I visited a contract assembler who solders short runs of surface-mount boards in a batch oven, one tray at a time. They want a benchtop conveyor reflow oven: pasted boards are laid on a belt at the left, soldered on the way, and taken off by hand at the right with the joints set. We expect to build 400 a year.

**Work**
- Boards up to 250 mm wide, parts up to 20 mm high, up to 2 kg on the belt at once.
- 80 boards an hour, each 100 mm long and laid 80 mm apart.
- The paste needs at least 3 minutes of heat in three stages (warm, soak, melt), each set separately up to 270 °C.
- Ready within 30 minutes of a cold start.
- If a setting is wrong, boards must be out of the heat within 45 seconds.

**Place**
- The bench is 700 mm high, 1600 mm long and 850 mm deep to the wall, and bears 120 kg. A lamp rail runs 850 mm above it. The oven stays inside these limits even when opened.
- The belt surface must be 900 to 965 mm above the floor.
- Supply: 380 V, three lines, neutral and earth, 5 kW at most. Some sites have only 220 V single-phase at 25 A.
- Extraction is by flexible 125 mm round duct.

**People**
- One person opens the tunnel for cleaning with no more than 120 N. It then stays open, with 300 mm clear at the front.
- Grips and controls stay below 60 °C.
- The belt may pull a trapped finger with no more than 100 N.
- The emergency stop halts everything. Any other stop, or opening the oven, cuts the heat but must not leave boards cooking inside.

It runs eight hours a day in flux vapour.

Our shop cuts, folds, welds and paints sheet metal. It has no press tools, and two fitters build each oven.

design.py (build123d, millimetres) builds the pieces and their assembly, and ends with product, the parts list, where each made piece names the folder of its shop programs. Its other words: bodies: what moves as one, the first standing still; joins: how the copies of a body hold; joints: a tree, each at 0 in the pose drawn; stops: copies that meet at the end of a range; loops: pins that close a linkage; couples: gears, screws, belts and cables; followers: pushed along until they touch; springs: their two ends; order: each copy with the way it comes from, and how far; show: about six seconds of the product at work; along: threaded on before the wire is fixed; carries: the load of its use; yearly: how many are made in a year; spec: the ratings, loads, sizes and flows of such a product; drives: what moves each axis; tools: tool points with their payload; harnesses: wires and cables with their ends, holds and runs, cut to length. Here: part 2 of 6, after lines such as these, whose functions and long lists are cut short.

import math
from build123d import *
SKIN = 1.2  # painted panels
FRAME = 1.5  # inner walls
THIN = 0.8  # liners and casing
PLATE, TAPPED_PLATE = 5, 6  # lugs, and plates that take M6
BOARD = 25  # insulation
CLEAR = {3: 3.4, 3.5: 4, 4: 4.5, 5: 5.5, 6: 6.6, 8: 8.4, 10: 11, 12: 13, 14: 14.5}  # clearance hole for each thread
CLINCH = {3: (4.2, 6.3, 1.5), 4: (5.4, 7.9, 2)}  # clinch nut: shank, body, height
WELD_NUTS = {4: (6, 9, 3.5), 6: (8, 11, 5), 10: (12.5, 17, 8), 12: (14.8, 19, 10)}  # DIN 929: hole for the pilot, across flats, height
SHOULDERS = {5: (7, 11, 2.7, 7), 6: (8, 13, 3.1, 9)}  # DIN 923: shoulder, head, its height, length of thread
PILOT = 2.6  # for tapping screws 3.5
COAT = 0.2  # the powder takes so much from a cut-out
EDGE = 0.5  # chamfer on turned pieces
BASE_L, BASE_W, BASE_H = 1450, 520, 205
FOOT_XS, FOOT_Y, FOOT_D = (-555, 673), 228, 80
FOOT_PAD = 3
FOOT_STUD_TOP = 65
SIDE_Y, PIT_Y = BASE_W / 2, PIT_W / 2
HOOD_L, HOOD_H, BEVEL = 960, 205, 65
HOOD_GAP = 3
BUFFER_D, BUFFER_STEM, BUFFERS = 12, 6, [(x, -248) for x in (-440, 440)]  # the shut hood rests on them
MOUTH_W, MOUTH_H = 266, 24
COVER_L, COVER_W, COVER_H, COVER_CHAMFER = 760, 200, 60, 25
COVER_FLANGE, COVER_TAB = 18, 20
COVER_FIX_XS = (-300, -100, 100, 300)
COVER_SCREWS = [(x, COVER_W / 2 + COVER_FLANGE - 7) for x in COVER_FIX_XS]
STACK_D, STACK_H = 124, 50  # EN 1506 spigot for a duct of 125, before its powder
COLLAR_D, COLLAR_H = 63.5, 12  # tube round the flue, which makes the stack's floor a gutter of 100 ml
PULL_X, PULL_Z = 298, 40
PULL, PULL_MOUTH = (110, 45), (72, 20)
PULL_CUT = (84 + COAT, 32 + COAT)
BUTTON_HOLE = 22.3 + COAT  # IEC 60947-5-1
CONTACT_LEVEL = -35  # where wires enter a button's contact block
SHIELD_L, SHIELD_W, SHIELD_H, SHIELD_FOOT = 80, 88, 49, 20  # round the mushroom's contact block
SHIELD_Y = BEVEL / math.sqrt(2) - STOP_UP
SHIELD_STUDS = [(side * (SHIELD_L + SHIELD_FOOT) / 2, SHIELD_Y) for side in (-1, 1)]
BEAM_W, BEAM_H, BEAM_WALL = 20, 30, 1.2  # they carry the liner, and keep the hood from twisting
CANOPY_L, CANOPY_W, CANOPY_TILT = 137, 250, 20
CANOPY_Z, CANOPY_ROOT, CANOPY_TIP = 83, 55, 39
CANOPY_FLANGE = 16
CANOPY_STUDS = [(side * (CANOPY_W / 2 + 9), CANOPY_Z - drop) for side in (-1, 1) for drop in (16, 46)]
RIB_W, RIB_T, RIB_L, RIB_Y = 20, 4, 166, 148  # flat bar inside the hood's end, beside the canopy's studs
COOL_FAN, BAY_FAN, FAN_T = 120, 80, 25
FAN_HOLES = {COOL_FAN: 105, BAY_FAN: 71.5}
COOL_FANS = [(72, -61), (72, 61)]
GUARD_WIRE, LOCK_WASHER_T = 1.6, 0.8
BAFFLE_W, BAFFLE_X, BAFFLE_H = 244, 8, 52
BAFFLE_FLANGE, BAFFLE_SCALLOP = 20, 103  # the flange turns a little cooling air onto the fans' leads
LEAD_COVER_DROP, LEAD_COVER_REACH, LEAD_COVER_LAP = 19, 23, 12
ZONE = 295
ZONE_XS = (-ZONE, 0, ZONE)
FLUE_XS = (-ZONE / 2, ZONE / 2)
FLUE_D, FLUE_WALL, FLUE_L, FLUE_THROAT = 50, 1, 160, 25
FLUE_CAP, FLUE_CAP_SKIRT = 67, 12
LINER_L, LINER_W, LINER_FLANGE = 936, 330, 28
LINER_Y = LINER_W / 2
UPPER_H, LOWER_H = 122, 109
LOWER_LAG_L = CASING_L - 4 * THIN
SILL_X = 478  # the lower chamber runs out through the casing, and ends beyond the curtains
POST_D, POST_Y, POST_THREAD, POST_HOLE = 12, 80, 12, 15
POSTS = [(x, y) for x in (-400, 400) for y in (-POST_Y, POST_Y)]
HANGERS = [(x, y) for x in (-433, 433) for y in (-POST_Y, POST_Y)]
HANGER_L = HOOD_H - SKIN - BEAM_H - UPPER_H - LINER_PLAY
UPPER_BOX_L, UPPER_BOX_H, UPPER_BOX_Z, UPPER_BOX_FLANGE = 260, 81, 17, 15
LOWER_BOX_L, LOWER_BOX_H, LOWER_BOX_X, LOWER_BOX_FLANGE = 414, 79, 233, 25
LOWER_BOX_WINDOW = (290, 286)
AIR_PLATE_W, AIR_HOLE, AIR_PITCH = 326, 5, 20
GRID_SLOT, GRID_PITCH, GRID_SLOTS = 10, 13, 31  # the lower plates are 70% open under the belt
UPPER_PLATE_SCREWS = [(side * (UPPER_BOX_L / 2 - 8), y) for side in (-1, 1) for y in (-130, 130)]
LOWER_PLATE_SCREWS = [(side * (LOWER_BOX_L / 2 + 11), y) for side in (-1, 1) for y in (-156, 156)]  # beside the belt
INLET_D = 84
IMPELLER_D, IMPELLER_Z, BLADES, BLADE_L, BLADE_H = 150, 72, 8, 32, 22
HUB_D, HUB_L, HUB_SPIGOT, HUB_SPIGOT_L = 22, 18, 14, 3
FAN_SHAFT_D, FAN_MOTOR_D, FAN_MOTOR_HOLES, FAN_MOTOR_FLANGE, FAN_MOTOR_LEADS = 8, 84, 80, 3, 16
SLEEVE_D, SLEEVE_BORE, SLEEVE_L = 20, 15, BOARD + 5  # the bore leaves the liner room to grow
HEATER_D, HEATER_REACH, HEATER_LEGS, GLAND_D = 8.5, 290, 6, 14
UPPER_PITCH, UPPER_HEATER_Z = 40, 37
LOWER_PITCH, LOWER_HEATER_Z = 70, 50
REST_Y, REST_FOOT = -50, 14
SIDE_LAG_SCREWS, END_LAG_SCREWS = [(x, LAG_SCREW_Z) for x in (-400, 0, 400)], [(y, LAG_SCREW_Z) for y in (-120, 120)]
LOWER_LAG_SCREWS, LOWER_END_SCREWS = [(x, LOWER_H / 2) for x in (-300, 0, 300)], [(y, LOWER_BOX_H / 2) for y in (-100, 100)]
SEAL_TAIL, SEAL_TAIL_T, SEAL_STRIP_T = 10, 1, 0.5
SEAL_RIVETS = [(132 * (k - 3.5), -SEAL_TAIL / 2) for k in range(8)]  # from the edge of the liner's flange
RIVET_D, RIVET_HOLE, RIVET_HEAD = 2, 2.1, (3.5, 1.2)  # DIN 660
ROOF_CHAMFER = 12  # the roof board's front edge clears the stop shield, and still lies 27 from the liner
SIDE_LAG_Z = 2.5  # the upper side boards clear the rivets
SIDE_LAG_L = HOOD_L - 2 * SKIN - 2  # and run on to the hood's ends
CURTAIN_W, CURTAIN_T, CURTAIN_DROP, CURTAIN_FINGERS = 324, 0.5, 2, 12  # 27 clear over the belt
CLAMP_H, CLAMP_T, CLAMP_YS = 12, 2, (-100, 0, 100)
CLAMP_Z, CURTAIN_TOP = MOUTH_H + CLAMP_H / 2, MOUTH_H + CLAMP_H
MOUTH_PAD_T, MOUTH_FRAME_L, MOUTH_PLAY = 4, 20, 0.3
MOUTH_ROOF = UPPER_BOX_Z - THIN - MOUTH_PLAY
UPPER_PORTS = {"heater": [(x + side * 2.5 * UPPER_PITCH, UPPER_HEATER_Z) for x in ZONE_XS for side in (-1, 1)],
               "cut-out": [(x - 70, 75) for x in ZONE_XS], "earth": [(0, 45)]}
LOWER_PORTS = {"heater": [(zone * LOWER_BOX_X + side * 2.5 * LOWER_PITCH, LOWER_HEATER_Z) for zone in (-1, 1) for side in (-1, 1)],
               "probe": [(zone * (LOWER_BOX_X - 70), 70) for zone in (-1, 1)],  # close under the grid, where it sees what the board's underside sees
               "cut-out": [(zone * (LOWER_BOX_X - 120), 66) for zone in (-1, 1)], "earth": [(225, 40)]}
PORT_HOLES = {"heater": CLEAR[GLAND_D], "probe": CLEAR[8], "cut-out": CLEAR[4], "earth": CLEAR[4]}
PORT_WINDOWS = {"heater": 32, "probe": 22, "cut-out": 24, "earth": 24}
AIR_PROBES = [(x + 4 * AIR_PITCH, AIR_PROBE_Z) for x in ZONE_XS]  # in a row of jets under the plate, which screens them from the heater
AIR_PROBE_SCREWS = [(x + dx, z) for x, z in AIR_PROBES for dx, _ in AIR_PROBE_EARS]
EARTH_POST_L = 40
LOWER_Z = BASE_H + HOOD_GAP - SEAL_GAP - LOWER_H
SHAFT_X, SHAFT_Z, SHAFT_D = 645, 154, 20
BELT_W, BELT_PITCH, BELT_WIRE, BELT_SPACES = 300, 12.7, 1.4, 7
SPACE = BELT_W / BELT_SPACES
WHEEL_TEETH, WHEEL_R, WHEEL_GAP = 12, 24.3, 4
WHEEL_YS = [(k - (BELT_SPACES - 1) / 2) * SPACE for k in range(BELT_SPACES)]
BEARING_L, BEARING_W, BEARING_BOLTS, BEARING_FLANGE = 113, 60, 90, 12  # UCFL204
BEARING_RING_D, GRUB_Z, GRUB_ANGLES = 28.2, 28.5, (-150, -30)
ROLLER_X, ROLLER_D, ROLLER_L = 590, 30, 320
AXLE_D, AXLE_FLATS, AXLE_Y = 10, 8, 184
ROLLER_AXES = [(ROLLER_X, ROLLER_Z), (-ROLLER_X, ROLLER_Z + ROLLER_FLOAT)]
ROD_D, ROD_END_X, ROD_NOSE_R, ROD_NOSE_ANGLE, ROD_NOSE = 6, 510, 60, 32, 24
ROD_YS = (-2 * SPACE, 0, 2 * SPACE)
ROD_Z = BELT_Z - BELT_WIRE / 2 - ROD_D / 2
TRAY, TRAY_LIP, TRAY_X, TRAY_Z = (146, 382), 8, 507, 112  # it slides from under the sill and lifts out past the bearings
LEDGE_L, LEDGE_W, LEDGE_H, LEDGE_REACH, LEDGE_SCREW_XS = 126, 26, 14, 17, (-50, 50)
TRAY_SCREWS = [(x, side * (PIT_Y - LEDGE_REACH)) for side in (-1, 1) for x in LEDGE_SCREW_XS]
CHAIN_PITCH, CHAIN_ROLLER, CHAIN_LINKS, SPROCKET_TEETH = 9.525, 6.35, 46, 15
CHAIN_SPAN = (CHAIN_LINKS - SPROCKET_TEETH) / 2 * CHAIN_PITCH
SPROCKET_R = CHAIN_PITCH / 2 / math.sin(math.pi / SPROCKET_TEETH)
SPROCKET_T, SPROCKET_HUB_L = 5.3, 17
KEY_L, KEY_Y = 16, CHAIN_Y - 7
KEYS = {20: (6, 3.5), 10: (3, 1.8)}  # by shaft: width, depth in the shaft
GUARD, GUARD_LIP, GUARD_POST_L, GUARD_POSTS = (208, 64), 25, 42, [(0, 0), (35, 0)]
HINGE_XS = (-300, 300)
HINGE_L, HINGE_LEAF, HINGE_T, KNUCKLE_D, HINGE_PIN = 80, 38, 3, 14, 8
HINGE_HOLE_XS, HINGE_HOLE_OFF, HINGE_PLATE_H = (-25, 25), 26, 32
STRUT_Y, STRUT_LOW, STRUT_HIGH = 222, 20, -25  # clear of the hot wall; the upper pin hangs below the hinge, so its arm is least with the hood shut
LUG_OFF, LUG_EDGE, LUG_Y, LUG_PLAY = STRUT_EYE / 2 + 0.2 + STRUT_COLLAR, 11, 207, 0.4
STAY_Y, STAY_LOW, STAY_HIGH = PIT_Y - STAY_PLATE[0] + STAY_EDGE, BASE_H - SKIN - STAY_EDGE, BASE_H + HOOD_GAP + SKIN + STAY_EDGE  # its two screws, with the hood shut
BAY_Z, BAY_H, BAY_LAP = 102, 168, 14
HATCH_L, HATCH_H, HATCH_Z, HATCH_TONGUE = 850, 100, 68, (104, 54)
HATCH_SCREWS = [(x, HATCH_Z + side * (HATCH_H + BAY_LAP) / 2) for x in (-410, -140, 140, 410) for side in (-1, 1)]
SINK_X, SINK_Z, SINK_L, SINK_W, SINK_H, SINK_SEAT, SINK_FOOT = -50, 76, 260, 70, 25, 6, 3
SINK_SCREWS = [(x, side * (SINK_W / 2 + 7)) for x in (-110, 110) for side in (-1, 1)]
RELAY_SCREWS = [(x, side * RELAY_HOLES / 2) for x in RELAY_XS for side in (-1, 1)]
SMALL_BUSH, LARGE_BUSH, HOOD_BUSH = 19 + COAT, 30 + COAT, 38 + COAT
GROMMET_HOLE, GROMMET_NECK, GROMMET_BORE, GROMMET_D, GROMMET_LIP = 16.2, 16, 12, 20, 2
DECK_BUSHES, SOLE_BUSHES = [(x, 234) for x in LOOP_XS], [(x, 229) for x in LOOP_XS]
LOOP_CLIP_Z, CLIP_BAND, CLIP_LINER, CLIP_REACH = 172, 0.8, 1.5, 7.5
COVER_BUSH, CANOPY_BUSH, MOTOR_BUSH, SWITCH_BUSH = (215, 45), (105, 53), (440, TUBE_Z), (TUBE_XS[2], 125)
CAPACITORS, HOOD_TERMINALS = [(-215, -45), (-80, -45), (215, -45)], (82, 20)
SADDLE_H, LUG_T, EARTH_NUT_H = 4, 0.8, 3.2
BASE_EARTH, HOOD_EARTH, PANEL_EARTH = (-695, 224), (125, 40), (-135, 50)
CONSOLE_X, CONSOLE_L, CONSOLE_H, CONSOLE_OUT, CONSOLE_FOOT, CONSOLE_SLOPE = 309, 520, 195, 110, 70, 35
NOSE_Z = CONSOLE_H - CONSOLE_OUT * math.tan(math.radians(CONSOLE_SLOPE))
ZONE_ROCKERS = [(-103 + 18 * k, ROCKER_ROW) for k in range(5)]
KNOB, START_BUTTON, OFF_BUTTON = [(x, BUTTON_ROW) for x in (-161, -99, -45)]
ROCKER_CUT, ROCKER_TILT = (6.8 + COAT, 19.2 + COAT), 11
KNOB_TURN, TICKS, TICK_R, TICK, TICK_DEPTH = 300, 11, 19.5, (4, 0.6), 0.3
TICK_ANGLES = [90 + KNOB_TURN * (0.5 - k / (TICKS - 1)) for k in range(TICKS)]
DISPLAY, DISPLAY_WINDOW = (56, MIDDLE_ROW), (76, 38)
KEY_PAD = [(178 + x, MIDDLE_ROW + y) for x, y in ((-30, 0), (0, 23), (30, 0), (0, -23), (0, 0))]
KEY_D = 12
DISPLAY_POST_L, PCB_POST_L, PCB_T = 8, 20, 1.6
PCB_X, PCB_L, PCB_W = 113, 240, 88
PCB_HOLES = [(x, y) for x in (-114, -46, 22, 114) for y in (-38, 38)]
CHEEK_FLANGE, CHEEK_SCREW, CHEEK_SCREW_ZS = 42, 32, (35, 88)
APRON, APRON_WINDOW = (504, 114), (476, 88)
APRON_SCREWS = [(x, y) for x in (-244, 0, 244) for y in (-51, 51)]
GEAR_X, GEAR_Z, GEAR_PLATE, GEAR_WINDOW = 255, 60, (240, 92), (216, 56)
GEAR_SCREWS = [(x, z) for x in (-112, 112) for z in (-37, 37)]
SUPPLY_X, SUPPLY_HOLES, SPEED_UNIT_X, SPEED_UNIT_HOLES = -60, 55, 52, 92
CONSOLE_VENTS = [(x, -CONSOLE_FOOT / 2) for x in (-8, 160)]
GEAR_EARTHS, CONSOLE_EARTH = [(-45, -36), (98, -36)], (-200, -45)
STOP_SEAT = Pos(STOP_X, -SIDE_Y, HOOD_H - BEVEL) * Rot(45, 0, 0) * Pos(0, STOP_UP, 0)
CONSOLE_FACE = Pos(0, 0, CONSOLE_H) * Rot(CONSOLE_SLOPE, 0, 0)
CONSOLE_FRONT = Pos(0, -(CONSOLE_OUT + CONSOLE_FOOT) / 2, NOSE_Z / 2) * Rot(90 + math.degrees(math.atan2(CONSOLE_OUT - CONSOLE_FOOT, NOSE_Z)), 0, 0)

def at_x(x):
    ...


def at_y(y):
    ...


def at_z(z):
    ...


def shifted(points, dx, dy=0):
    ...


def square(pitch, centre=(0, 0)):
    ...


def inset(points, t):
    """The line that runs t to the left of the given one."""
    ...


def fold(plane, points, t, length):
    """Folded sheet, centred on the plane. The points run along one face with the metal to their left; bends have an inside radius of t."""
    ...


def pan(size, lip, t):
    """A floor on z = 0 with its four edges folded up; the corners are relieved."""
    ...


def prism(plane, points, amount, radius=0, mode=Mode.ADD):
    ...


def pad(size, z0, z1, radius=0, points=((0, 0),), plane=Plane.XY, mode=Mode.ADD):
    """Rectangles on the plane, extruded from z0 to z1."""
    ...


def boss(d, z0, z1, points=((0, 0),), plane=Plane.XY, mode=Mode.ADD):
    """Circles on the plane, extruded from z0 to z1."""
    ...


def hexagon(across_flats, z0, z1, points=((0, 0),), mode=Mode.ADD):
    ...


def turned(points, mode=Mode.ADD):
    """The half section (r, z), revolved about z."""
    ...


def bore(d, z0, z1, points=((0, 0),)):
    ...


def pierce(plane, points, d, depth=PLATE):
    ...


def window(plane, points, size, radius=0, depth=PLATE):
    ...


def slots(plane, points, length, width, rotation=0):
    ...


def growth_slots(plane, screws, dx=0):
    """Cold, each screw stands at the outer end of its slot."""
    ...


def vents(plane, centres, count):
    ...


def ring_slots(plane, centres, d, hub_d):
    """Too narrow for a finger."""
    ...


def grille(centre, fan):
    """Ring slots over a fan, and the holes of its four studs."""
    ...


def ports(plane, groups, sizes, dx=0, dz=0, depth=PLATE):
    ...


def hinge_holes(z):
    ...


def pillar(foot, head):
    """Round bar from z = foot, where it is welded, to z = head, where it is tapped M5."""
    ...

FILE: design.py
def make_tray_ledge():
    with BuildPart() as ledge:
        fold(Plane.YZ, [(-LEDGE_W, 0), (0, 0), (0, LEDGE_H)], FRAME, LEDGE_L)
        pierce(Plane.XY, [(x, -LEDGE_REACH) for x in LEDGE_SCREW_XS], CLINCH[4][0])
    return ledge.part


def make_drip_tray():  # keeps flux, solder and fallen parts off the gearmotor and the slack run
    with BuildPart() as tray:
        pan(TRAY, TRAY_LIP, THIN)
        pierce(Plane.XY, TRAY_SCREWS, CLEAR[5])  # M4, with room for the weldment's error
    return tray.part


def make_chain_guard():
    with BuildPart() as guard:
        pan(GUARD, GUARD_LIP, THIN)
        pierce(Plane.XY, GUARD_POSTS, CLEAR[5])
    return guard.part


# ---------------------------------------------------------------- Lower chamber

def make_lower_liner():
    """At each end its walls run on as tongues, which are the sides of the sill."""
    edge, top, end = LINER_Y + LINER_FLANGE, LOWER_H - THIN, LINER_L / 2
    deck, relief = BASE_H - LOWER_Z, LOWER_H - 3 * THIN
    tongue = [(end, LOWER_BOX_H), (SILL_X, LOWER_BOX_H), (SILL_X, deck), (end + THIN, deck), (end + THIN, relief), (end, relief)]
    with BuildPart() as liner:
        fold(Plane.YZ, [(-edge, top), (-LINER_Y, top), (-LINER_Y, 0), (LINER_Y, 0), (LINER_Y, top), (edge, top)], THIN, LINER_L)
        for way in (-1, 1):
            for y in (THIN - LINER_Y, LINER_Y):
                prism(at_y(y), [(way * x, z) for x, z in tongue], THIN)
        fillet(liner.edges().filter_by(Axis.Y).group_by(Axis.Z)[-1], 2)
        growth_slots(Plane.XY, POSTS)
        ports(at_y(LINER_Y), LOWER_PORTS, PORT_HOLES)
        pierce(Plane.XZ, LOWER_LAG_SCREWS, PILOT, LINER_W)
    return liner.part


def make_lower_zone_box():
    """Its outer wall shuts the liner's end, and runs on as a sill over the end board and the casing's edge, so that flux and fallen parts stay on steel."""
    wall, edge, top = LOWER_BOX_L / 2, LOWER_BOX_L / 2 + LOWER_BOX_FLANGE, LOWER_BOX_H - THIN
    sill, lip = SILL_X - LOWER_BOX_X, ROD_Z - LOWER_Z - THIN
    with BuildPart() as box:
        fold(Plane.XZ, [(-edge, top), (-wall, top), (-wall, 0), (wall, 0), (wall, top), (sill, top), (sill, lip)], THIN, LINER_W - 2 * THIN)
        window(Plane.YZ, [(-LINER_Y, 0), (LINER_Y, 0)], (LINER_W - AIR_PLATE_W, 6 * THIN), depth=edge)  # clears the liner's bends
        window(at_z(top), [(sill, y) for y in ROD_YS], (6 * THIN, CLEAR[ROD_D]))  # the support rods slide in these
        growth_slots(Plane.XY, POSTS[2:], -LOWER_BOX_X)
        with BuildSketch() as floor:  # open, so that flux is wiped off the liner; the heater's rest stands on either bar
            Rectangle(*LOWER_BOX_WINDOW)
            with Locations(*[(0, side * (REST_Y + REST_FOOT / 2)) for side in (-1, 1)]):
                Rectangle(LOWER_BOX_L, 2 * REST_FOOT, mode=Mode.SUBTRACT)
            fillet(floor.vertices(), 8)
        extrude(amount=THIN, mode=Mode.SUBTRACT)
        pierce(at_z(top), LOWER_PLATE_SCREWS, WELD_NUTS[4][0])
        pierce(at_x(wall), LOWER_END_SCREWS, PILOT)
    return box.part


def air_plate(length, openings, screws):
    with BuildSketch() as blank:
        RectangleRounded(length, AIR_PLATE_W, 3)
    extrude(Face(blank.face().outer_wire(), openings), THIN)
    pierce(Plane.XY, screws, CLEAR[4])


def make_lower_air_plate():
    """A grid through which the heater shines on the board and its hot air rises; the support rods lie on its three bars."""
    bars = [-(BELT_W + ROD_D) / 2, *ROD_YS, (BELT_W + ROD_D) / 2]
    with BuildSketch() as grid:
        for near, far in zip(bars, bars[1:]):
            with Locations((0, (near + far) / 2)), GridLocations(GRID_PITCH, 0, GRID_SLOTS, 1):
                RectangleRounded(GRID_SLOT, far - near - ROD_D, 2)
    with BuildPart() as plate:
        air_plate(LOWER_BOX_L + 2 * LOWER_BOX_FLANGE, grid.wires(), LOWER_PLATE_SCREWS)
    return plate.part


def make_lower_heater_rest():
    with BuildPart() as rest:
        fold(Plane.YZ, [(0, LOWER_HEATER_Z - HEATER_D / 2 - 2 * THIN), (0, 0), (REST_FOOT, 0)], THIN, 5.5 * LOWER_PITCH)
    return rest.part


def make_floor_insulation():
    with BuildPart() as board:
        pad((LOWER_LAG_L, LINER_W + 2 * BOARD), 0, BOARD)
        bore(POST_D + 2, 0, BOARD, POSTS)
    return board.part


def side_insulation(length, height):
    pad((length, height), -BOARD, 0, points=[(0, height / 2)], plane=Plane.XZ)


def make_lower_front_insulation():
    with BuildPart() as board:
        side_insulation(LOWER_LAG_L, LOWER_H - 2 * THIN)
        pierce(Plane.XZ, LOWER_LAG_SCREWS, CLEAR[3.5], BOARD)
    return board.part


def make_lower_rear_insulation():
    with BuildPart() as board:
        add(make_lower_front_insulation())
        ports(Plane.XZ, LOWER_PORTS, PORT_WINDOWS, depth=BOARD)
    return board.part


def make_lower_end_insulation():
    with BuildPart() as board:
        pad((BOARD, AIR_PLATE_W), 0, LOWER_BOX_H - 2 * THIN)
        window(Plane.YZ, [(side * AIR_PLATE_W / 2, LOWER_BOX_H) for side in (-1, 1)], (36, 24), 6, BOARD)  # room for the plate's screws
        pierce(Plane.YZ, LOWER_END_SCREWS, CLEAR[3.5], BOARD)
    return board.part


# ---------------------------------------------------------------- Hood

HOOD_PROFILE = [(SIDE_Y, 0), (SIDE_Y, HOOD_H - BEVEL), (SIDE_Y - BEVEL, HOOD_H), (BEVEL - SIDE_Y, HOOD_H), (-SIDE_Y, HOOD_H - BEVEL), (-SIDE_Y, 0)]
FAN_MOTOR_SCREWS = [point for x in ZONE_XS for point in square(FAN_MOTOR_HOLES, (x, 0))]


def make_hood_skin():
    top = at_z(HOOD_H)
    with BuildPart() as skin:
        fold(Plane.YZ, [(PIT_Y, 0), *HOOD_PROFILE, (-PIT_Y, 0)], SKIN, HOOD_L - 2 * SKIN)
        window(at_y(-SIDE_Y), [(-PULL_X, PULL_Z), (PULL_X, PULL_Z)], PULL_CUT, 3)
        pierce(Plane(STOP_SEAT), [(0, 0)], BUTTON_HOLE)
        # under the raised cover
        pierce(top, [(x, 0) for x in ZONE_XS], FAN_MOTOR_D + 4)
        pierce(top, [(x, 0) for x in FLUE_XS], FLUE_D + 16)
        pierce(top, FAN_MOTOR_SCREWS + COVER_SCREWS, CLINCH[4][0])
        pierce(top, [COVER_BUSH], LARGE_BUSH)
        pierce(top, [*CAPACITORS, HOOD_TERMINALS, HOOD_EARTH], 4)
        window(top, [(x, (SKIN - COVER_W) / 2) for x in COVER_FIX_XS], (COVER_TAB + 2, SKIN + 0.4 + 2 * COAT))
        # rear wall and sole
        with BuildSketch(at_y(SIDE_Y)) as hatch:
            with Locations((0, HATCH_Z)):
                Rectangle(HATCH_L, HATCH_H)
            with Locations(*[(x, HATCH_TONGUE[1] / 2) for x in HINGE_XS]):
                Rectangle(*HATCH_TONGUE, mode=Mode.SUBTRACT)
            fillet(hatch.vertices(), 5)
        extrude(amount=SKIN, mode=Mode.SUBTRACT)
        pierce(at_y(SIDE_Y), HATCH_SCREWS, CLINCH[4][0])
        pierce(at_y(SIDE_Y), hinge_holes(HINGE_HOLE_OFF - HOOD_GAP / 2), CLEAR[6])
        window(Plane.XY, [(x - LUG_OFF - PLATE / 2, PIT_Y) for x in HINGE_XS], (PLATE + LUG_PLAY, 2 * (STRUT_Y + LUG_EDGE - PIT_Y) + LUG_PLAY))
        pierce(Plane.XY, SOLE_BUSHES, HOOD_BUSH)
    return skin.part


def hood_end():
    prism(Plane.YZ, HOOD_PROFILE, -SKIN, 2 * SKIN)
    window(Plane.YZ, [(0, 0)], (MOUTH_W, 2 * MOUTH_H), 2)
    pierce(Plane.YZ, [(y, CLAMP_Z) for y in CLAMP_YS], CLEAR[3])


def make_hood_entry_end():
    with BuildPart() as end:
        hood_end()
        pierce(Plane.YZ, [(-STAY_Y, STAY_HIGH - BASE_H - HOOD_GAP)], CLEAR[8])  # clears the stay's screw
    return end.part


def make_hood_exit_end():
    with BuildPart() as end:
        hood_end()
        pierce(Plane.YZ, CANOPY_STUDS, 4)
        pierce(Plane.YZ, [CANOPY_BUSH], GROMMET_HOLE)
    return end.part


def make_hood_beam():
    half = HOOD_L / 2 - SKIN
    with BuildPart() as beam:
        pad((BEAM_W, BEAM_H), -half, half, 2 * BEAM_WALL, plane=Plane.YZ)
        window(Plane.YZ, [(0, 0)], (BEAM_W - 2 * BEAM_WALL, BEAM_H - 2 * BEAM_WALL), BEAM_WALL, half)
    return beam.part


def make_hood_rib():
    with BuildPart() as rib:
        pad((RIB_T, RIB_W), -RIB_L, 0)
    return rib.part


def make_liner_hanger():
    with BuildPart() as hanger:
        pillar(HANGER_L, 0)
    return hanger.part


def make_stop_shield():
    """Bright aluminium. It shuts the stop button's contacts into the hood's corner, where they see the cool skin and none of the hot boards."""
    leg, foot, bend = SHIELD_L / 2, SHIELD_L / 2 + SHIELD_FOOT, 2 * SKIN
    near, far = SHIELD_W / 2, SHIELD_W / 2 + SHIELD_H - 2 * bend
    flank = [(near, 0), (near, -bend), (far, bend - SHIELD_H), (far, -SHIELD_H)]
    with BuildPart() as shield:
        fold(Plane.XZ, [(-foot, -SKIN), (-leg, -SKIN), (-leg, -SHIELD_H), (leg, -SHIELD_H), (leg, -SKIN), (foot, -SKIN)], SKIN, 4 * far)
        prism(at_x(-foot), shifted(flank + [(-y, z) for y, z in flank[::-1]], SHIELD_Y), 2 * foot, mode=Mode.INTERSECT)
        pierce(Plane.XY, SHIELD_STUDS, 6)  # over the weld studs' flanges
        pierce(at_x(leg), [(0, CONTACT_LEVEL)], GROMMET_HOLE)
    return shield.part


def make_hood_panel():
    with BuildPart() as panel:
        pad((HATCH_L + 16, HATCH_H + 2 * BAY_LAP), -SKIN, 0, 4, [(0, HATCH_Z)])
        window(Plane.XY, [(x, 0) for x in HINGE_XS], (HINGE_L + 6, 2 * HINGE_LEAF + 6), 4)
        pierce(Plane.XY, HATCH_SCREWS, CLEAR[4])
        vents(Plane.XY, [(x, 98) for x in ZONE_XS], 14)
    return panel.part


COVER_PROFILE = [(COVER_L / 2, 0), (COVER_L / 2, COVER_H - COVER_CHAMFER), (COVER_L / 2 - COVER_CHAMFER, COVER_H),
                 (COVER_CHAMFER - COVER_L / 2, COVER_H), (-COVER_L / 2, COVER_H - COVER_CHAMFER), (-COVER_L / 2, 0)]


def make_cover_top():
    with BuildPart() as top:
        fold(Plane.XZ, COVER_PROFILE, SKIN, COVER_W - 2 * SKIN)
        pierce(at_z(COVER_H), [(x, 0) for x in FLUE_XS], COLLAR_D - 2 * SKIN)
    return top.part


def make_cover_front():
    with BuildPart() as front:
        prism(Plane.XZ, COVER_PROFILE, -SKIN)
        pad((COVER_TAB, 10), -SKIN, 0, 2, [(x, 0) for x in COVER_FIX_XS], Plane.XZ)  # tabs into the hood
    return front.part


def make_cover_back():
    flange = COVER_L - 120
    with BuildPart() as back:
        prism(Plane.XZ, COVER_PROFILE, SKIN)
        window(Plane.XZ, [(0, 0)], (flange + 2 * SKIN, 6 * SKIN))  # bend reliefs
        fold(Plane.YZ, [(-SKIN, 10), (-SKIN, 0), (COVER_FLANGE, 0)], SKIN, flange)
        pierce(Plane.XY, shifted(COVER_SCREWS, 0, -COVER_W / 2), CLEAR[4])
        vents(Plane.XZ, [(x, 32) for x in ZONE_XS + FLUE_XS], 9)  # the motors' air
    return back.part


def make_stack():
    with BuildPart() as stack:
        boss(STACK_D, 0, STACK_H)
        bore(STACK_D - 2 * SKIN, 0, STACK_H)
    return stack.part


def make_flue_collar():
    with BuildPart() as collar:
        boss(COLLAR_D, 0, COLLAR_H)
        bore(COLLAR_D - 2 * SKIN, 0, COLLAR_H)
    return collar.part


def make_canopy():
    side, bend = CANOPY_W / 2, 2 * SKIN
    upright = Rot(0, CANOPY_TILT, 0)  # the hood's axes
    heel = (upright * Pos(bend, 0, -CANOPY_ROOT)).position
    shoulder = (upright * Pos(bend, 0, -bend)).position
    outline = [(heel.X, heel.Z), (CANOPY_L, -CANOPY_TIP), (CANOPY_L, -3 * SKIN), (CANOPY_L - bend, -3 * SKIN), (CANOPY_L - bend, 0), (shoulder.X, 0), (shoulder.X, shoulder.Z)]
    with BuildPart() as canopy:
        fold(Plane.YZ, [(side, -CANOPY_ROOT), (side, 0), (-side, 0), (-side, -CANOPY_ROOT)], SKIN, 2 * CANOPY_L)
        prism(at_y(CANOPY_W), outline, 2 * CANOPY_W, mode=Mode.INTERSECT)
        fold(Plane.XZ, [(CANOPY_L, -CANOPY_TIP), (CANOPY_L, 0), (CANOPY_L - 10, 0)], SKIN, CANOPY_W - 2 * bend)
        for way in (-1, 1):  # flanges on the hood's end
            flange = [(0, way * (side + CANOPY_FLANGE)), (0, way * (side - SKIN)), (bend + 1, way * (side - SKIN))]
            fold(Plane(upright * Pos(0, 0, -CANOPY_ROOT / 2 - 3)), flange[::way], SKIN, CANOPY_ROOT - 8)
        pierce(Plane(upright * Plane.YZ.location), shifted(CANOPY_STUDS, 0, -CANOPY_Z), CLEAR[4])
        for centre in COOL_FANS:
            grille(centre, COOL_FAN)
    return canopy.part


COOL_FAN_STUDS = sorted(point for centre in COOL_FANS for point in square(FAN_HOLES[COOL_FAN], centre))
BAFFLE_STUDS = COOL_FAN_STUDS[:4]


def make_air_baffle():
    """Keeps the cooling air out of the tunnel's mouth."""
    with BuildPart() as baffle:
        fold(Plane.XZ, [(BAFFLE_X + BAFFLE_FLANGE, 0), (BAFFLE_X, 0), (BAFFLE_X, -BAFFLE_H)], THIN, BAFFLE_W)
        fillet(baffle.edges().filter_by(Axis.X).group_by(Axis.Z)[0], 3)
        pierce(Plane.XY, COOL_FANS, BAFFLE_SCALLOP)
        pierce(Plane.XY, BAFFLE_STUDS, CLEAR[4])
    return baffle.part


def make_lead_cover():
    """Lies level from the baffle's back to the hood's end, and shuts the fans' leads off from fingers and from the tunnel's gas."""
    edge = Vector(BAFFLE_X, -LEAD_COVER_DROP) + Vector(-LEAD_COVER_REACH, 0).rotate(Axis.Z, -CANOPY_TILT)
    with BuildPart() as cover:
        fold(Plane.XZ, [(BAFFLE_X, -LEAD_COVER_DROP - LEAD_COVER_LAP), (BAFFLE_X, -LEAD_COVER_DROP), (edge.X, edge.Y)], THIN, CANOPY_W - 4)
    return cover.part


def make_curtain():
    top, finger = CURTAIN_TOP, CURTAIN_W / CURTAIN_FINGERS
    with BuildPart() as curtain:
        pad((CURTAIN_W, top + CURTAIN_DROP), -CURTAIN_T, 0, points=[(0, (top - CURTAIN_DROP) / 2)], plane=Plane.YZ)
        slots(Plane.YZ, [(k * finger - CURTAIN_W / 2, -CURTAIN_DROP) for k in range(1, CURTAIN_FINGERS)], 2 * (CURTAIN_DROP + MOUTH_H - 4), 1.5, 90)
        pierce(Plane.YZ, [(y, CLAMP_Z) for y in CLAMP_YS], CLEAR[3])
    return curtain.part


def make_curtain_clamp():
    with BuildPart() as clamp:
        pad((CURTAIN_W, CLAMP_H), -CLAMP_T, 0, plane=Plane.YZ)
        pierce(Plane.YZ, [(y, 0) for y in CLAMP_YS], 3)  # tapped M3
    return clamp.part


def make_mouth_frame():
    """Carries the tunnel's roof and sides on to the curtain, so that no fume gets into the hood; the liner slides over it as it grows."""
    side, length = LINER_Y - THIN - MOUTH_PLAY, MOUTH_FRAME_L - 3 * THIN
    with BuildPart() as frame:
        fold(at_x(length / 2 - MOUTH_FRAME_L), [(side, 0), (side, MOUTH_ROOF), (-side, MOUTH_ROOF), (-side, 0)], THIN, length)
        fold(Plane.XZ, [(-MOUTH_FRAME_L, MOUTH_ROOF - THIN), (0, MOUTH_ROOF - THIN), (0, CURTAIN_TOP)], THIN, 2 * side - 6 * THIN)
        pierce(Plane.YZ, [(y, CLAMP_Z) for y in CLAMP_YS], CLEAR[3])
    return frame.part


def make_mouth_pad():  # rigid mica board: it bears the screws' load, and keeps the frame's heat off the hood's end
    with BuildPart() as board:
        pad((LINER_W - 1, CURTAIN_TOP), 0, MOUTH_PAD_T, points=[(0, CURTAIN_TOP / 2)], plane=Plane.YZ)
        window(Plane.YZ, [(0, 0)], (MOUTH_W + 4, 2 * MOUTH_H), 6)
        pierce(Plane.YZ, [(y, CLAMP_Z) for y in CLAMP_YS], 4)
    return board.part


# ---------------------------------------------------------------- Upper chamber

def make_upper_liner():
    edge, roof = LINER_Y + LINER_FLANGE, at_z(UPPER_H)
    with BuildPart() as liner:
        fold(Plane.YZ, [(edge, THIN), (LINER_Y, THIN), (LINER_Y, UPPER_H), (-LINER_Y, UPPER_H), (-LINER_Y, THIN), (-edge, THIN)], THIN, LINER_L)
        pierce(roof, [(x, 0) for x in ZONE_XS], SLEEVE_BORE)
        pierce(roof, [(x, 0) for x in FLUE_XS], FLUE_THROAT)  # throttles the draught
        growth_slots(roof, HANGERS)
        ports(at_y(LINER_Y), UPPER_PORTS, PORT_HOLES)
        pierce(at_y(LINER_Y), AIR_PROBES, CLEAR[5])
        pierce(at_y(LINER_Y), AIR_PROBE_SCREWS, PILOT)
        pierce(Plane.XZ, SIDE_LAG_SCREWS, PILOT, LINER_W)
        pierce(Plane.XY, [(x, side * (edge + y)) for x, y in SEAL_RIVETS for side in (-1, 1)], RIVET_HOLE)
    return liner.part


def make_seal_strip():
    """Holds the seal's tail flat under the liner's flange."""
    with BuildPart() as strip:
        pad((LINER_L, SEAL_TAIL), 0, SEAL_STRIP_T, 2, [(0, -SEAL_TAIL / 2)])
        pierce(Plane.XY, SEAL_RIVETS, RIVET_HOLE)
    return strip.part


def make_upper_zone_box():
    wall, lip = UPPER_BOX_L / 2, UPPER_BOX_L / 2 - UPPER_BOX_FLANGE
    with BuildPart() as box:
        fold(Plane.XZ, [(lip, 0), (wall, 0), (wall, UPPER_BOX_H), (-wall, UPPER_BOX_H), (-wall, 0), (-lip, 0)], THIN, LINER_W - 2 * THIN)
        pierce(at_z(UPPER_BOX_H), [(0, 0)], INLET_D)
        pierce(Plane.XY, UPPER_PLATE_SCREWS, WELD_NUTS[4][0])
    return box.part


def make_bulkhead():
    foot = UPPER_BOX_Z - THIN
    with BuildPart() as bulkhead:
        fold(Plane.XZ, [(-THIN, UPPER_H - THIN), (-THIN, foot), (LINER_L / 2 - 1.5 * ZONE, foot)], THIN, LINER_W - 2 * THIN)
        pierce(Plane.YZ, [(-LINER_Y, UPPER_H), (LINER_Y, UPPER_H)], 8)  # clears the liner's bends
        pierce(Plane.YZ, END_LAG_SCREWS, PILOT)
    return bulkhead.part


def make_partition():
    height = UPPER_H - UPPER_BOX_Z
    with BuildPart() as partition:
        pad((LINER_W - 2 * THIN, height), -THIN / 2, THIN / 2, 3, [(0, UPPER_H - THIN - height / 2)], Plane.YZ)
        pierce(Plane.YZ, [(0, UPPER_H)], FLUE_D - 10)  # leaves the flue's throat free for a brush
    return partition.part


def make_upper_air_plate():
    with BuildPart() as plate:
        jets = GridLocations(AIR_PITCH, AIR_PITCH, 11, BELT_W // AIR_PITCH)
        air_plate(UPPER_BOX_L, [place * Wire.make_circle(AIR_HOLE / 2) for place in jets], UPPER_PLATE_SCREWS)
    return plate.part


def make_upper_heater_rest():
    with BuildPart() as rest:
        fold(Plane.YZ, [(0, UPPER_HEATER_Z - HEATER_D / 2 - UPPER_BOX_Z), (0, 0), (REST_FOOT, 0)], THIN, 5.5 * UPPER_PITCH)
    return rest.part


def make_flue():
    with BuildPart() as flue:
        boss(FLUE_D, 0, FLUE_L)
        bore(FLUE_D - 2 * FLUE_WALL, 0, FLUE_L)
    return flue.part


def make_flue_cap():
    """Lies on the flue with its skirts over the collar, and sheds the duct's drips into the gutter; it lifts off for sweeping."""
    with BuildPart() as cap:
        pan((FLUE_CAP, FLUE_CAP), FLUE_CAP_SKIRT, THIN)
        ring_slots(Plane.XY, [(0, 0)], FLUE_D, 12)
    return cap.part


def make_shaft_sleeve():
    with BuildPart() as sleeve:
        boss(SLEEVE_D, 0, SLEEVE_L)
        bore(SLEEVE_BORE, 0, SLEEVE_L)
    return sleeve.part


def make_impeller():
    tip = IMPELLER_D / 2
    with BuildPart() as impeller:
        with BuildSketch():
            Circle(tip - BLADE_L - 3)
            with PolarLocations(0, BLADES):
                with Locations((tip / 2, -8)):
                    Rectangle(tip, 10)  # an arm for each blade
            Circle(HUB_SPIGOT / 2 + 0.1, mode=Mode.SUBTRACT)
        extrude(amount=THIN)
        for k in range(BLADES):
            fold(Plane(Rot(0, 0, k * 360 / BLADES) * at_x(tip - BLADE_L / 2).location), [(-8, 0), (0, 0), (0, BLADE_H)], THIN, BLADE_L)
    return impeller.part


def make_impeller_hub():
    with BuildPart() as hub:
        boss(HUB_D, -HUB_L, 0)
        boss(HUB_SPIGOT, 0, HUB_SPIGOT_L)
        bore(FAN_SHAFT_D, -HUB_L, HUB_SPIGOT_L)
        chamfer(hub.edges().group_by(Axis.Z)[-1], EDGE)
        boss(5, 0, HUB_D, [(0, -HUB_L / 2)], Plane.YZ, Mode.SUBTRACT)  # tapped M5
    return hub.part


def make_roof_insulation():
    with BuildPart() as board:
        pad((LINER_L, LINER_W + 2 * BOARD), 0, BOARD)
        bore(POST_D + 6, 0, BOARD, HANGERS)
        bore(SLEEVE_D + 4, 0, BOARD, [(x, 0) for x in ZONE_XS])
        bore(FLUE_D + 4, 0, BOARD, [(x, 0) for x in FLUE_XS])
        chamfer(board.edges().filter_by(Axis.X).group_by(Axis.Z)[-1].sort_by(Axis.Y)[0], ROOF_CHAMFER)
    return board.part


def make_upper_front_insulation():
    with BuildPart() as board:
        side_insulation(SIDE_LAG_L, UPPER_H - SIDE_LAG_Z)
        pierce(Plane.XZ, shifted(SIDE_LAG_SCREWS, 0, -SIDE_LAG_Z), CLEAR[3.5], BOARD)
    return board.part


def make_upper_rear_insulation():
    with BuildPart() as board:
        add(make_upper_front_insulation())
        ports(Plane.XZ, UPPER_PORTS, PORT_WINDOWS, dz=-SIDE_LAG_Z, depth=BOARD)
        window(Plane.XZ, [(x, 0) for x, _ in AIR_PROBES], (32, 24), 6, BOARD)
        window(Plane.XZ, [(-SIDE_LAG_L / 2, 0)], (SIDE_LAG_L - LINER_L, 2 * UPPER_H), depth=BOARD)  # it ends short of the stay's plate
    return board.part


def make_upper_end_insulation():
    height = UPPER_H - UPPER_BOX_Z - 2 * THIN
    with BuildPart() as board:
        pad((AIR_PLATE_W, height), 0, BOARD, points=[(0, UPPER_H - THIN - height / 2)], plane=Plane.YZ)
        pierce(Plane.YZ, END_LAG_SCREWS, CLEAR[3.5], BOARD)
    return board.part


# ---------------------------------------------------------------- Console and electrics

CONSOLE_PROFILE = [(-1, CONSOLE_H - math.tan(math.radians(CONSOLE_SLOPE))), (-CONSOLE_OUT, NOSE_Z), (-CONSOLE_FOOT, 0), (0, 0)]

def make_console_shell():
    face, front = Plane(CONSOLE_FACE), Plane(CONSOLE_FRONT)
    with BuildPart() as shell:
        fold(Plane.YZ, CONSOLE_PROFILE, SKIN, CONSOLE_L)
        window(face, ZONE_ROCKERS, ROCKER_CUT)
        pierce(face, [KNOB], CLEAR[8])
        with BuildSketch(face):  # the speed scale
            with Locations(*[Pos(*KNOB) * Rot(0, 0, angle) * Pos(TICK_R, 0) for angle in TICK_ANGLES]):
                Rectangle(*TICK)
        extrude(amount=-TICK_DEPTH, mode=Mode.SUBTRACT)
        pierce(face, [START_BUTTON, OFF_BUTTON], BUTTON_HOLE)
        window(face, [DISPLAY], DISPLAY_WINDOW, 1)
        pierce(face, KEY_PAD, KEY_D + 1 + COAT)
        window(front, [(0, 0)], APRON_WINDOW, 5)
        pierce(front, APRON_SCREWS, CLINCH[3][0])
        pierce(Plane.XY, [CONSOLE_EARTH], 4)
        vents(Plane.XY, CONSOLE_VENTS, 9)  # for the power supply's heat and the buzzer's sound
    return shell.part


def make_left_cheek():
    (y, z), *corners = [(p.X, p.Y) for p in inset(CONSOLE_PROFILE, SKIN)]
    middle, length = sum(CHEEK_SCREW_ZS) / 2, 90
    with BuildPart() as cheek:
        prism(Plane.YZ, [(0, z - y * math.tan(math.radians(CONSOLE_SLOPE))), *corners], SKIN, SKIN)
        window(Plane.YZ, [(0, middle)], (6 * SKIN, length + 2 * SKIN))  # bend reliefs
        fold(at_z(middle), [(CHEEK_FLANGE, 0), (0, 0), (0, -10)], SKIN, length)
        pierce(Plane.XZ, [(CHEEK_SCREW, height) for height in CHEEK_SCREW_ZS], CLEAR[4])
    return cheek.part


def make_right_cheek():
    with BuildPart() as cheek:
        add(make_left_cheek())
        mirror(about=Plane.YZ, mode=Mode.REPLACE)
    return cheek.part


def make_console_panel():
    with BuildPart() as panel:
        pad(APRON, 0, SKIN, 2)
        pierce(Plane.XY, APRON_SCREWS, CLEAR[3])
    return panel.part


SUPPLY_SCREWS = [(SUPPLY_X + side * SUPPLY_HOLES / 2, 0) for side in (-1, 1)]
SPEED_UNIT_SCREWS = [(SPEED_UNIT_X + side * SPEED_UNIT_HOLES / 2, 0) for side in (-1, 1)]


def make_gear_plate():
    with BuildPart() as plate:
        pad(GEAR_PLATE, 0, SKIN, 3)
        pierce(Plane.XY, GEAR_SCREWS, CLEAR[4])
        pierce(Plane.XY, SUPPLY_SCREWS, CLEAR[3])
        pierce(Plane.XY, SPEED_UNIT_SCREWS, CLINCH[4][0])
        pierce(Plane.XY, GEAR_EARTHS, 4)
    return plate.part


def make_controller_board():
    with BuildPart() as board:
        pad((PCB_L, PCB_W), 0, PCB_T, 2)
        pierce(Plane.XY, PCB_HOLES, 3.2)
    return board.part


def make_heat_sink():
    with BuildPart() as sink:
        with BuildSketch(Plane.YZ):
            with Locations((0, SINK_H - SINK_SEAT / 2)):
                Rectangle(SINK_W, SINK_SEAT)  # the relays' seat
            with Locations((1.5 - SINK_W / 2, SINK_H / 2), (SINK_W / 2 - 1.5, SINK_H / 2)):
                Rectangle(3, SINK_H)
            with Locations((-SINK_W / 2 - 7, SINK_FOOT / 2), (SINK_W / 2 + 7, SINK_FOOT / 2)):
                Rectangle(14, SINK_FOOT)
            with Locations((0, SINK_H / 2 + 1)):
                with GridLocations(9, 0, 5, 1):
                    SlotOverall(SINK_H - 4, 2.4, rotation=90)  # fins
        extrude(amount=SINK_L / 2, both=True)
        pierce(Plane.XY, SINK_SCREWS, CLEAR[4])
        pierce(at_z(SINK_H), RELAY_SCREWS, 4, SINK_SEAT)  # tapped M4
    return sink.part


# ---------------------------------------------------------------- Standard parts

HEXAGONS = {4: 7, 5: 8, 6: 10, 8: 13, 10: 16, 12: 18, 14: 21}  # across flats


def make_pan_screw(d, length):
    head, height = {2.5: (5, 2.1), 3: (5.6, 2.4), 3.5: (6.6, 2.9), 4: (8, 3.1)}[d]
    with BuildPart() as screw:
        boss(head, 0, height)
        fillet(screw.edges().group_by(Axis.Z)[-1], height / 2)
        boss(d, -length, 0)
        for size in ((d, d / 5), (d / 5, d)):
            window(at_z(height), [(0, 0)], size, depth=height / 2)
    return screw.part


def make_cap_screw(d, length):
    head, key = {5: (8.5, 4), 6: (10, 5)}[d]
    with BuildPart() as screw:
        boss(head, 0, d)
        boss(d, -length, 0)
        hexagon(key, d / 2, d, mode=Mode.SUBTRACT)
    return screw.part


def make_bolt(d, length):
    with BuildPart() as bolt:
        hexagon(HEXAGONS[d], 0, {6: 4, 10: 6.4}[d])
        boss(d, -length, 0)
    return bolt.part


def make_set_screw(d, length):
    with BuildPart() as screw:
        turned([(0, 0), (0, -length), (d / 2 - 0.6, -length), (d / 2, 0.6 - length), (d / 2, 0)])
        hexagon(d / 2, -3, 0, mode=Mode.SUBTRACT)
    return screw.part


def make_shoulder_screw(d, length):
    shoulder, head, height, shank = SHOULDERS[d]
    with BuildPart() as screw:
        boss(d, -shank, 0)
        boss(shoulder, 0, length)
        boss(head, length, length + height)
        window(at_z(length + height), [(0, 0)], (head, d / 4), depth=height / 2)
    return screw.part


def make_nut(d, height):
    with BuildPart() as nut:
        hexagon(HEXAGONS[d], 0, height)
        bore(d, 0, height)
    return nut.part


def make_insert_nut():
    with BuildPart() as nut:
        hexagon(HEXAGONS[4], 0, 3.2)
        boss(6.6, 0, 5)
        bore(4, 0, 5)
    return nut.part


def make_flange_nut():
    with BuildPart() as nut:
        turned([(0, 0), (5, 0), (5, 0.8), (3, 1.6), (0, 1.6)])
        hexagon(HEXAGONS[4], 0, 4.6)
        bore(4, 0, 4.6)
    return nut.part


def make_weld_nut(d):
    hole, across_flats, height = WELD_NUTS[d]
    with BuildPart() as nut:
        hexagon(across_flats, 0, height)
        boss(hole - 0.1, -height / 7, 0)
        bore(d, -height, height)
    return nut.part


def make_ring(inside, outside, height):
    with BuildPart() as ring:
        boss(outside, 0, height)
        bore(inside, 0, height)
    return ring.part


def make_clinch_nut(d):
    shank, body, height = CLINCH[d]
    with BuildPart() as nut:
        boss(body, 0, height)
        boss(shank, -0.9, 0)
        bore(d, -1, height)
    return nut.part


def make_stud(length):
    with BuildPart() as stud:
        boss(4, 0, length)
    return stud.part


def make_weld_stud(length):
    with BuildPart() as stud:
        boss(5.5, 0, 1)
        boss(4, 0, length)
    return stud.part


def make_rivet(grip):
    radius, height = RIVET_HEAD[0] / 2, RIVET_HEAD[1]
    with BuildPart() as rivet:
        with BuildSketch(Plane.XZ):
            with BuildLine():
                Polyline((0, height), (0, -grip / 2), (RIVET_D / 2, -grip / 2), (RIVET_D / 2, 0), (radius, 0))
                TangentArc((0, height), (radius, 0), tangent=(1, 0))
            make_face()
        revolve(axis=Axis.Z)
        mirror(about=at_z(-grip / 2))
    return rivet.part


def make_weld_bush(d, length):
    with BuildPart() as bush:
        boss(5, -length, 0)
        boss(6.5, -1, 0)  # the flange that is welded on
        bore(d, -length, 6 - length)
    return bush.part


def make_toothed_washer(d=4):
    """It locks, and bites through paint to earth what it lies on; as thick as its twisted teeth stand"""
    with BuildPart() as washer:
        with BuildSketch():
            Circle(d)
            Circle({3: 3.2, 4: 4.3}[d] / 2, mode=Mode.SUBTRACT)
            with PolarLocations(d, 8):
                Rectangle(d / 2, 0.3 * d, mode=Mode.SUBTRACT)
        extrude(amount=LOCK_WASHER_T)
    return washer.part


def make_earth_post():
    with BuildPart() as post:
        hexagon(HEXAGONS[4], 0, EARTH_POST_L)
        boss(4, -8, 0)
        bore(4, EARTH_POST_L - 10, EARTH_POST_L)
    return post.part


def make_e_clip():
    with BuildPart() as clip:
        boss(12, 0, 0.7)
        bore(6, 0, 0.7)
        window(Plane.XY, [(6, 0)], (12, 5.2))
    return clip.part


def make_key(d):
    width, depth = KEYS[d]
    with BuildPart() as key:
        with BuildSketch(at_x(d / 2 - depth)):
            SlotOverall(KEY_L, width, rotation=90)
        extrude(amount=width)
    return key.part


def make_snap_bush(hole, wall):
    r = (hole - COAT) / 2 - 0.1
    with BuildPart() as bush:
        turned([(r - 2, -wall - 4), (r - 0.6, -wall - 4), (r + 0.6, -wall - 0.1), (r, -wall - 0.1), (r, 0), (r + 1.6, 0), (r + 1, 1.2), (r - 1, 1.2), (r - 2, 0)])
    return bush.part


def make_grommet():
    with BuildPart() as grommet:
        boss(GROMMET_D, 0, GROMMET_LIP)
        fillet(grommet.edges().group_by(Axis.Z)[-1], GROMMET_LIP / 2)
        boss(GROMMET_NECK, -SKIN / 2, 0)
        bore(GROMMET_BORE, -SKIN, GROMMET_LIP)
        mirror(about=at_z(-SKIN / 2))
    return grommet.part


def make_buffer():
    r, stem = BUFFER_D / 2, BUFFER_STEM / 2
    with BuildPart() as buffer:
        turned([(0, -SKIN - 4), (stem - 1, -SKIN - 4), (stem + 0.8, -SKIN), (stem, -SKIN), (stem, 0), (r, 0), (r - 1, HOOD_GAP), (0, HOOD_GAP)])
    return buffer.part


def make_tie_saddle():
    half = [(5, SADDLE_H - THIN), (5, 0), (15, 0)]
    with BuildPart() as saddle:
        fold(Plane.XZ, [(-x, z) for x, z in half[::-1]] + half, THIN, 10)
    return saddle.part


def clip_eye(d):
    """The middle of a P-clip's loop, as (x, z) from its screw."""
    return -d / 2 - CLIP_REACH, d / 2 + CLIP_LINER + CLIP_BAND


def make_p_clip(d):
    x, z = clip_eye(d)
    with BuildPart() as clip:
        pad((6 - x, 12), 0, 2 * CLIP_BAND, 2, [((x + 6) / 2, 0)])
        boss(2 * z, -6, 6, [(x, z)], Plane.XZ)
        boss(2 * z - CLIP_BAND, -7.2, 7.2, [(x, z)], Plane.XZ)  # the rubber liner
        pierce(Plane.XZ, [(x, z)], d, 8)
        pierce(Plane.XY, [(0, 0)], 5.3)
    return clip.part


def snap_body(cut_out):
    return tuple(side - COAT - 0.2 for side in cut_out)


def barbs(size):
    """The catches of a snap-in body, on its two ends along x."""
    for way in (-1, 1):
        x = way * size[0] / 2
        prism(at_y(size[1] / 4), [(x - way, -SKIN - 0.1), (x + way * 0.6, -SKIN - 0.1), (x - way, -SKIN - 8)], size[1] / 2)


# ---------------------------------------------------------------- Bought mechanical units

def make_foot():
    r = FOOT_D / 2
    with BuildPart() as foot:
        with BuildSketch(Plane.XZ):
            with BuildLine():
                Polyline((10, 14), (10, 19), (6, 19), (6, FOOT_STUD_TOP), (0, FOOT_STUD_TOP), (0, FOOT_PAD), (r, FOOT_PAD), (r, 4))
                RadiusArc((r, 4), (r - 5, 10), -6)
                RadiusArc((r - 5, 10), (10, 14), -120)
            make_face()
        revolve(axis=Axis.Z)
        hexagon(HEXAGONS[12], 19, 25)
    return foot.part


def make_foot_pad():
    with BuildPart() as sole:
        boss(FOOT_D, 0, FOOT_PAD)
        fillet(sole.edges().group_by(Axis.Z)[0], 1)
    return sole.part


def make_pull():
    body = snap_body(PULL_CUT)
    with BuildPart() as pull:
        pad(PULL, 0, 2.5, 3)
        chamfer(pull.edges().group_by(Axis.Z)[-1], 1)
        pad(body, -18, 0, 3)
        barbs(body)
        window(Plane.XY, [(0, 0)], PULL_MOUTH, 5, 16)
        chamfer(pull.faces().sort_by(Axis.Z)[-1].inner_wires()[0].edges(), 1.5)
        pad((78, 28), -16, 0, 5, mode=Mode.SUBTRACT)  # the fingers hook behind the upper rim
    return pull.part


def make_bearing_housing():
    bolts = [(-BEARING_BOLTS / 2, 0), (BEARING_BOLTS / 2, 0)]
    ear = (BEARING_L - BEARING_BOLTS) / 2
    slant = Vector(1, 0).rotate(Axis.Z, math.degrees(math.acos((BEARING_W - 2 * ear) / BEARING_BOLTS)))
    near, far = slant * (BEARING_W / 2), Vector(bolts[1]) + slant * ear
    flank = [(far.X, far.Y), (near.X, near.Y), (-near.X, near.Y), (-far.X, far.Y)]
    with BuildPart() as housing:
        with BuildSketch():
            Polygon(*flank, *[(-x, -y) for x, y in flank], align=None)
            Circle(BEARING_W / 2)
            with Locations(*bolts):
                Circle(ear)
        extrude(amount=BEARING_FLANGE)
        turned([(0, BEARING_FLANGE), (29, BEARING_FLANGE), (28, 24), (26.5, 25.5), (22, 25.5), (22, 22.5), (0, 22.5)])
        boss(6, 26, 37, [(0, 19)], Plane(Rot(0, 0, -50) * Plane.YZ.location))  # grease nipple
        bore(BEARING_RING_D + 0.1, 0, 26)
        bore(12, 0, BEARING_FLANGE, bolts)
    return housing.part


def make_bearing_ring():
    with BuildPart() as ring:
        boss(BEARING_RING_D, 2.3, 33.3)
        bore(SHAFT_D, 0, 34)
        for angle in GRUB_ANGLES:
            boss(6, 0, BEARING_RING_D, [(0, GRUB_Z)], Plane(Rot(0, 0, angle) * Plane.YZ.location), Mode.SUBTRACT)
    return ring.part


def make_roller():
    with BuildPart() as roller:
        boss(ROLLER_D, -ROLLER_L / 2, ROLLER_L / 2)
        bore(AXLE_D + 0.1, -ROLLER_L, ROLLER_L)
    return roller.part


def make_roller_axle():
    end = AXLE_Y + 7
    with BuildPart() as axle:
        boss(AXLE_D, -end, end)
        for way in (-1, 1):
            boss(14, -1, 1, plane=at_z(way * (ROLLER_L / 2 + 1.1)))
            window(at_z(way * AXLE_Y), [(0, side * (AXLE_FLATS / 2 + 1)) for side in (-1, 1)], (AXLE_D, 2), depth=8)
            pierce(Plane.XZ, [(0, way * AXLE_Y)], CLEAR[5])
    return axle.part


def belt_wires():
    """Where the belt's cross wires lie as (x, z), clockwise from the top of the drive wheels."""
    roller = math.hypot((ROLLER_D + BELT_WIRE) / 2, BELT_PITCH / 2)
    wheels = [(Vector(SHAFT_X, SHAFT_Z), WHEEL_R), *[(Vector(axis), roller) for axis in ROLLER_AXES], (Vector(-SHAFT_X, SHAFT_Z), WHEEL_R)]
    pairs = list(zip(wheels, wheels[1:] + wheels[:1]))
    outs = [(b - a).normalized().rotate(Axis.Z, math.degrees(math.acos((r - s) / (b - a).length))) for (a, r), (b, s) in pairs]
    edges = []
    for k, ((a, r), (b, s)) in enumerate(pairs):
        edges.append(Edge.make_three_point_arc(a + outs[k - 1] * r, a + (outs[k - 1] + outs[k]).normalized() * r, a + outs[k] * r))
        edges.append(Edge.make_line(a + outs[k] * r, b + outs[k] * s))
    loop = Wire(edges)
    count = round(loop.length / BELT_PITCH)
    return [loop @ (k / count) for k in range(count)]


def links(pins):
    return [Location((p + q) / 2, (0, 0, math.degrees(math.atan2(q.Y - p.Y, q.X - p.X)))) for p, q in zip(pins, pins[1:] + pins[:1])]


def make_belt():  # zigzag wires, each hooked into the next; square wire
    zigzag = [((k % 2 - 0.5) * BELT_PITCH, y + way * (SPACE / 2 - 0.64)) for k, y in enumerate(WHEEL_YS) for way in (-1, 1)]
    with BuildPart() as wire:
        prism(at_y(BELT_WIRE / 2), inset(zigzag, -BELT_WIRE / 2) + inset(zigzag, BELT_WIRE / 2)[::-1], BELT_WIRE)
    return Part(Compound([wire.solid().moved(place) for place in links(belt_wires())]).wrapped)


def chain_links():
    straight, pins = (CHAIN_LINKS - SPROCKET_TEETH) / 2, []
    for k in range(CHAIN_LINKS // 2):
        pins.append(Vector(min(k, straight) * CHAIN_PITCH, 0) + Vector(0, SPROCKET_R).rotate(Axis.Z, -max(k - straight, 0) * 360 / SPROCKET_TEETH))
    return links(pins + [Vector(CHAIN_SPAN, 0) - pin for pin in pins])


def make_chain():
    ends = [(-CHAIN_PITCH / 2, 0), (CHAIN_PITCH / 2, 0)]
    with BuildPart() as inner:
        with BuildSketch(at_z(-4.25), at_z(2.85)):
            SlotCenterToCenter(CHAIN_PITCH, 8.2)
        extrude(amount=1.4)
        boss(CHAIN_ROLLER, -3, 3, ends)
        bore(3.3, -5, 5, ends)
    with BuildPart() as outer:
        with BuildSketch(at_z(-5.35), at_z(4.3)):
            SlotCenterToCenter(CHAIN_PITCH, 8.2)
        extrude(amount=1.05)
        boss(3.28, -6.75, 6.75, ends)
    return Part(Compound([(inner, outer)[k % 2].solid().moved(place) for k, place in enumerate(chain_links())]).wrapped)


def plate_wheel():
    with BuildSketch() as teeth:
        Circle(24.85)
        with PolarLocations(SPROCKET_R, SPROCKET_TEETH):
            Circle(CHAIN_ROLLER / 2 + 0.05, mode=Mode.SUBTRACT)
            Polygon((-1.3, -2.9), (3, -4.6), (3, 4.6), (-1.3, 2.9), align=None, mode=Mode.SUBTRACT)
    extrude(teeth.sketch, SPROCKET_T / 2, both=True)
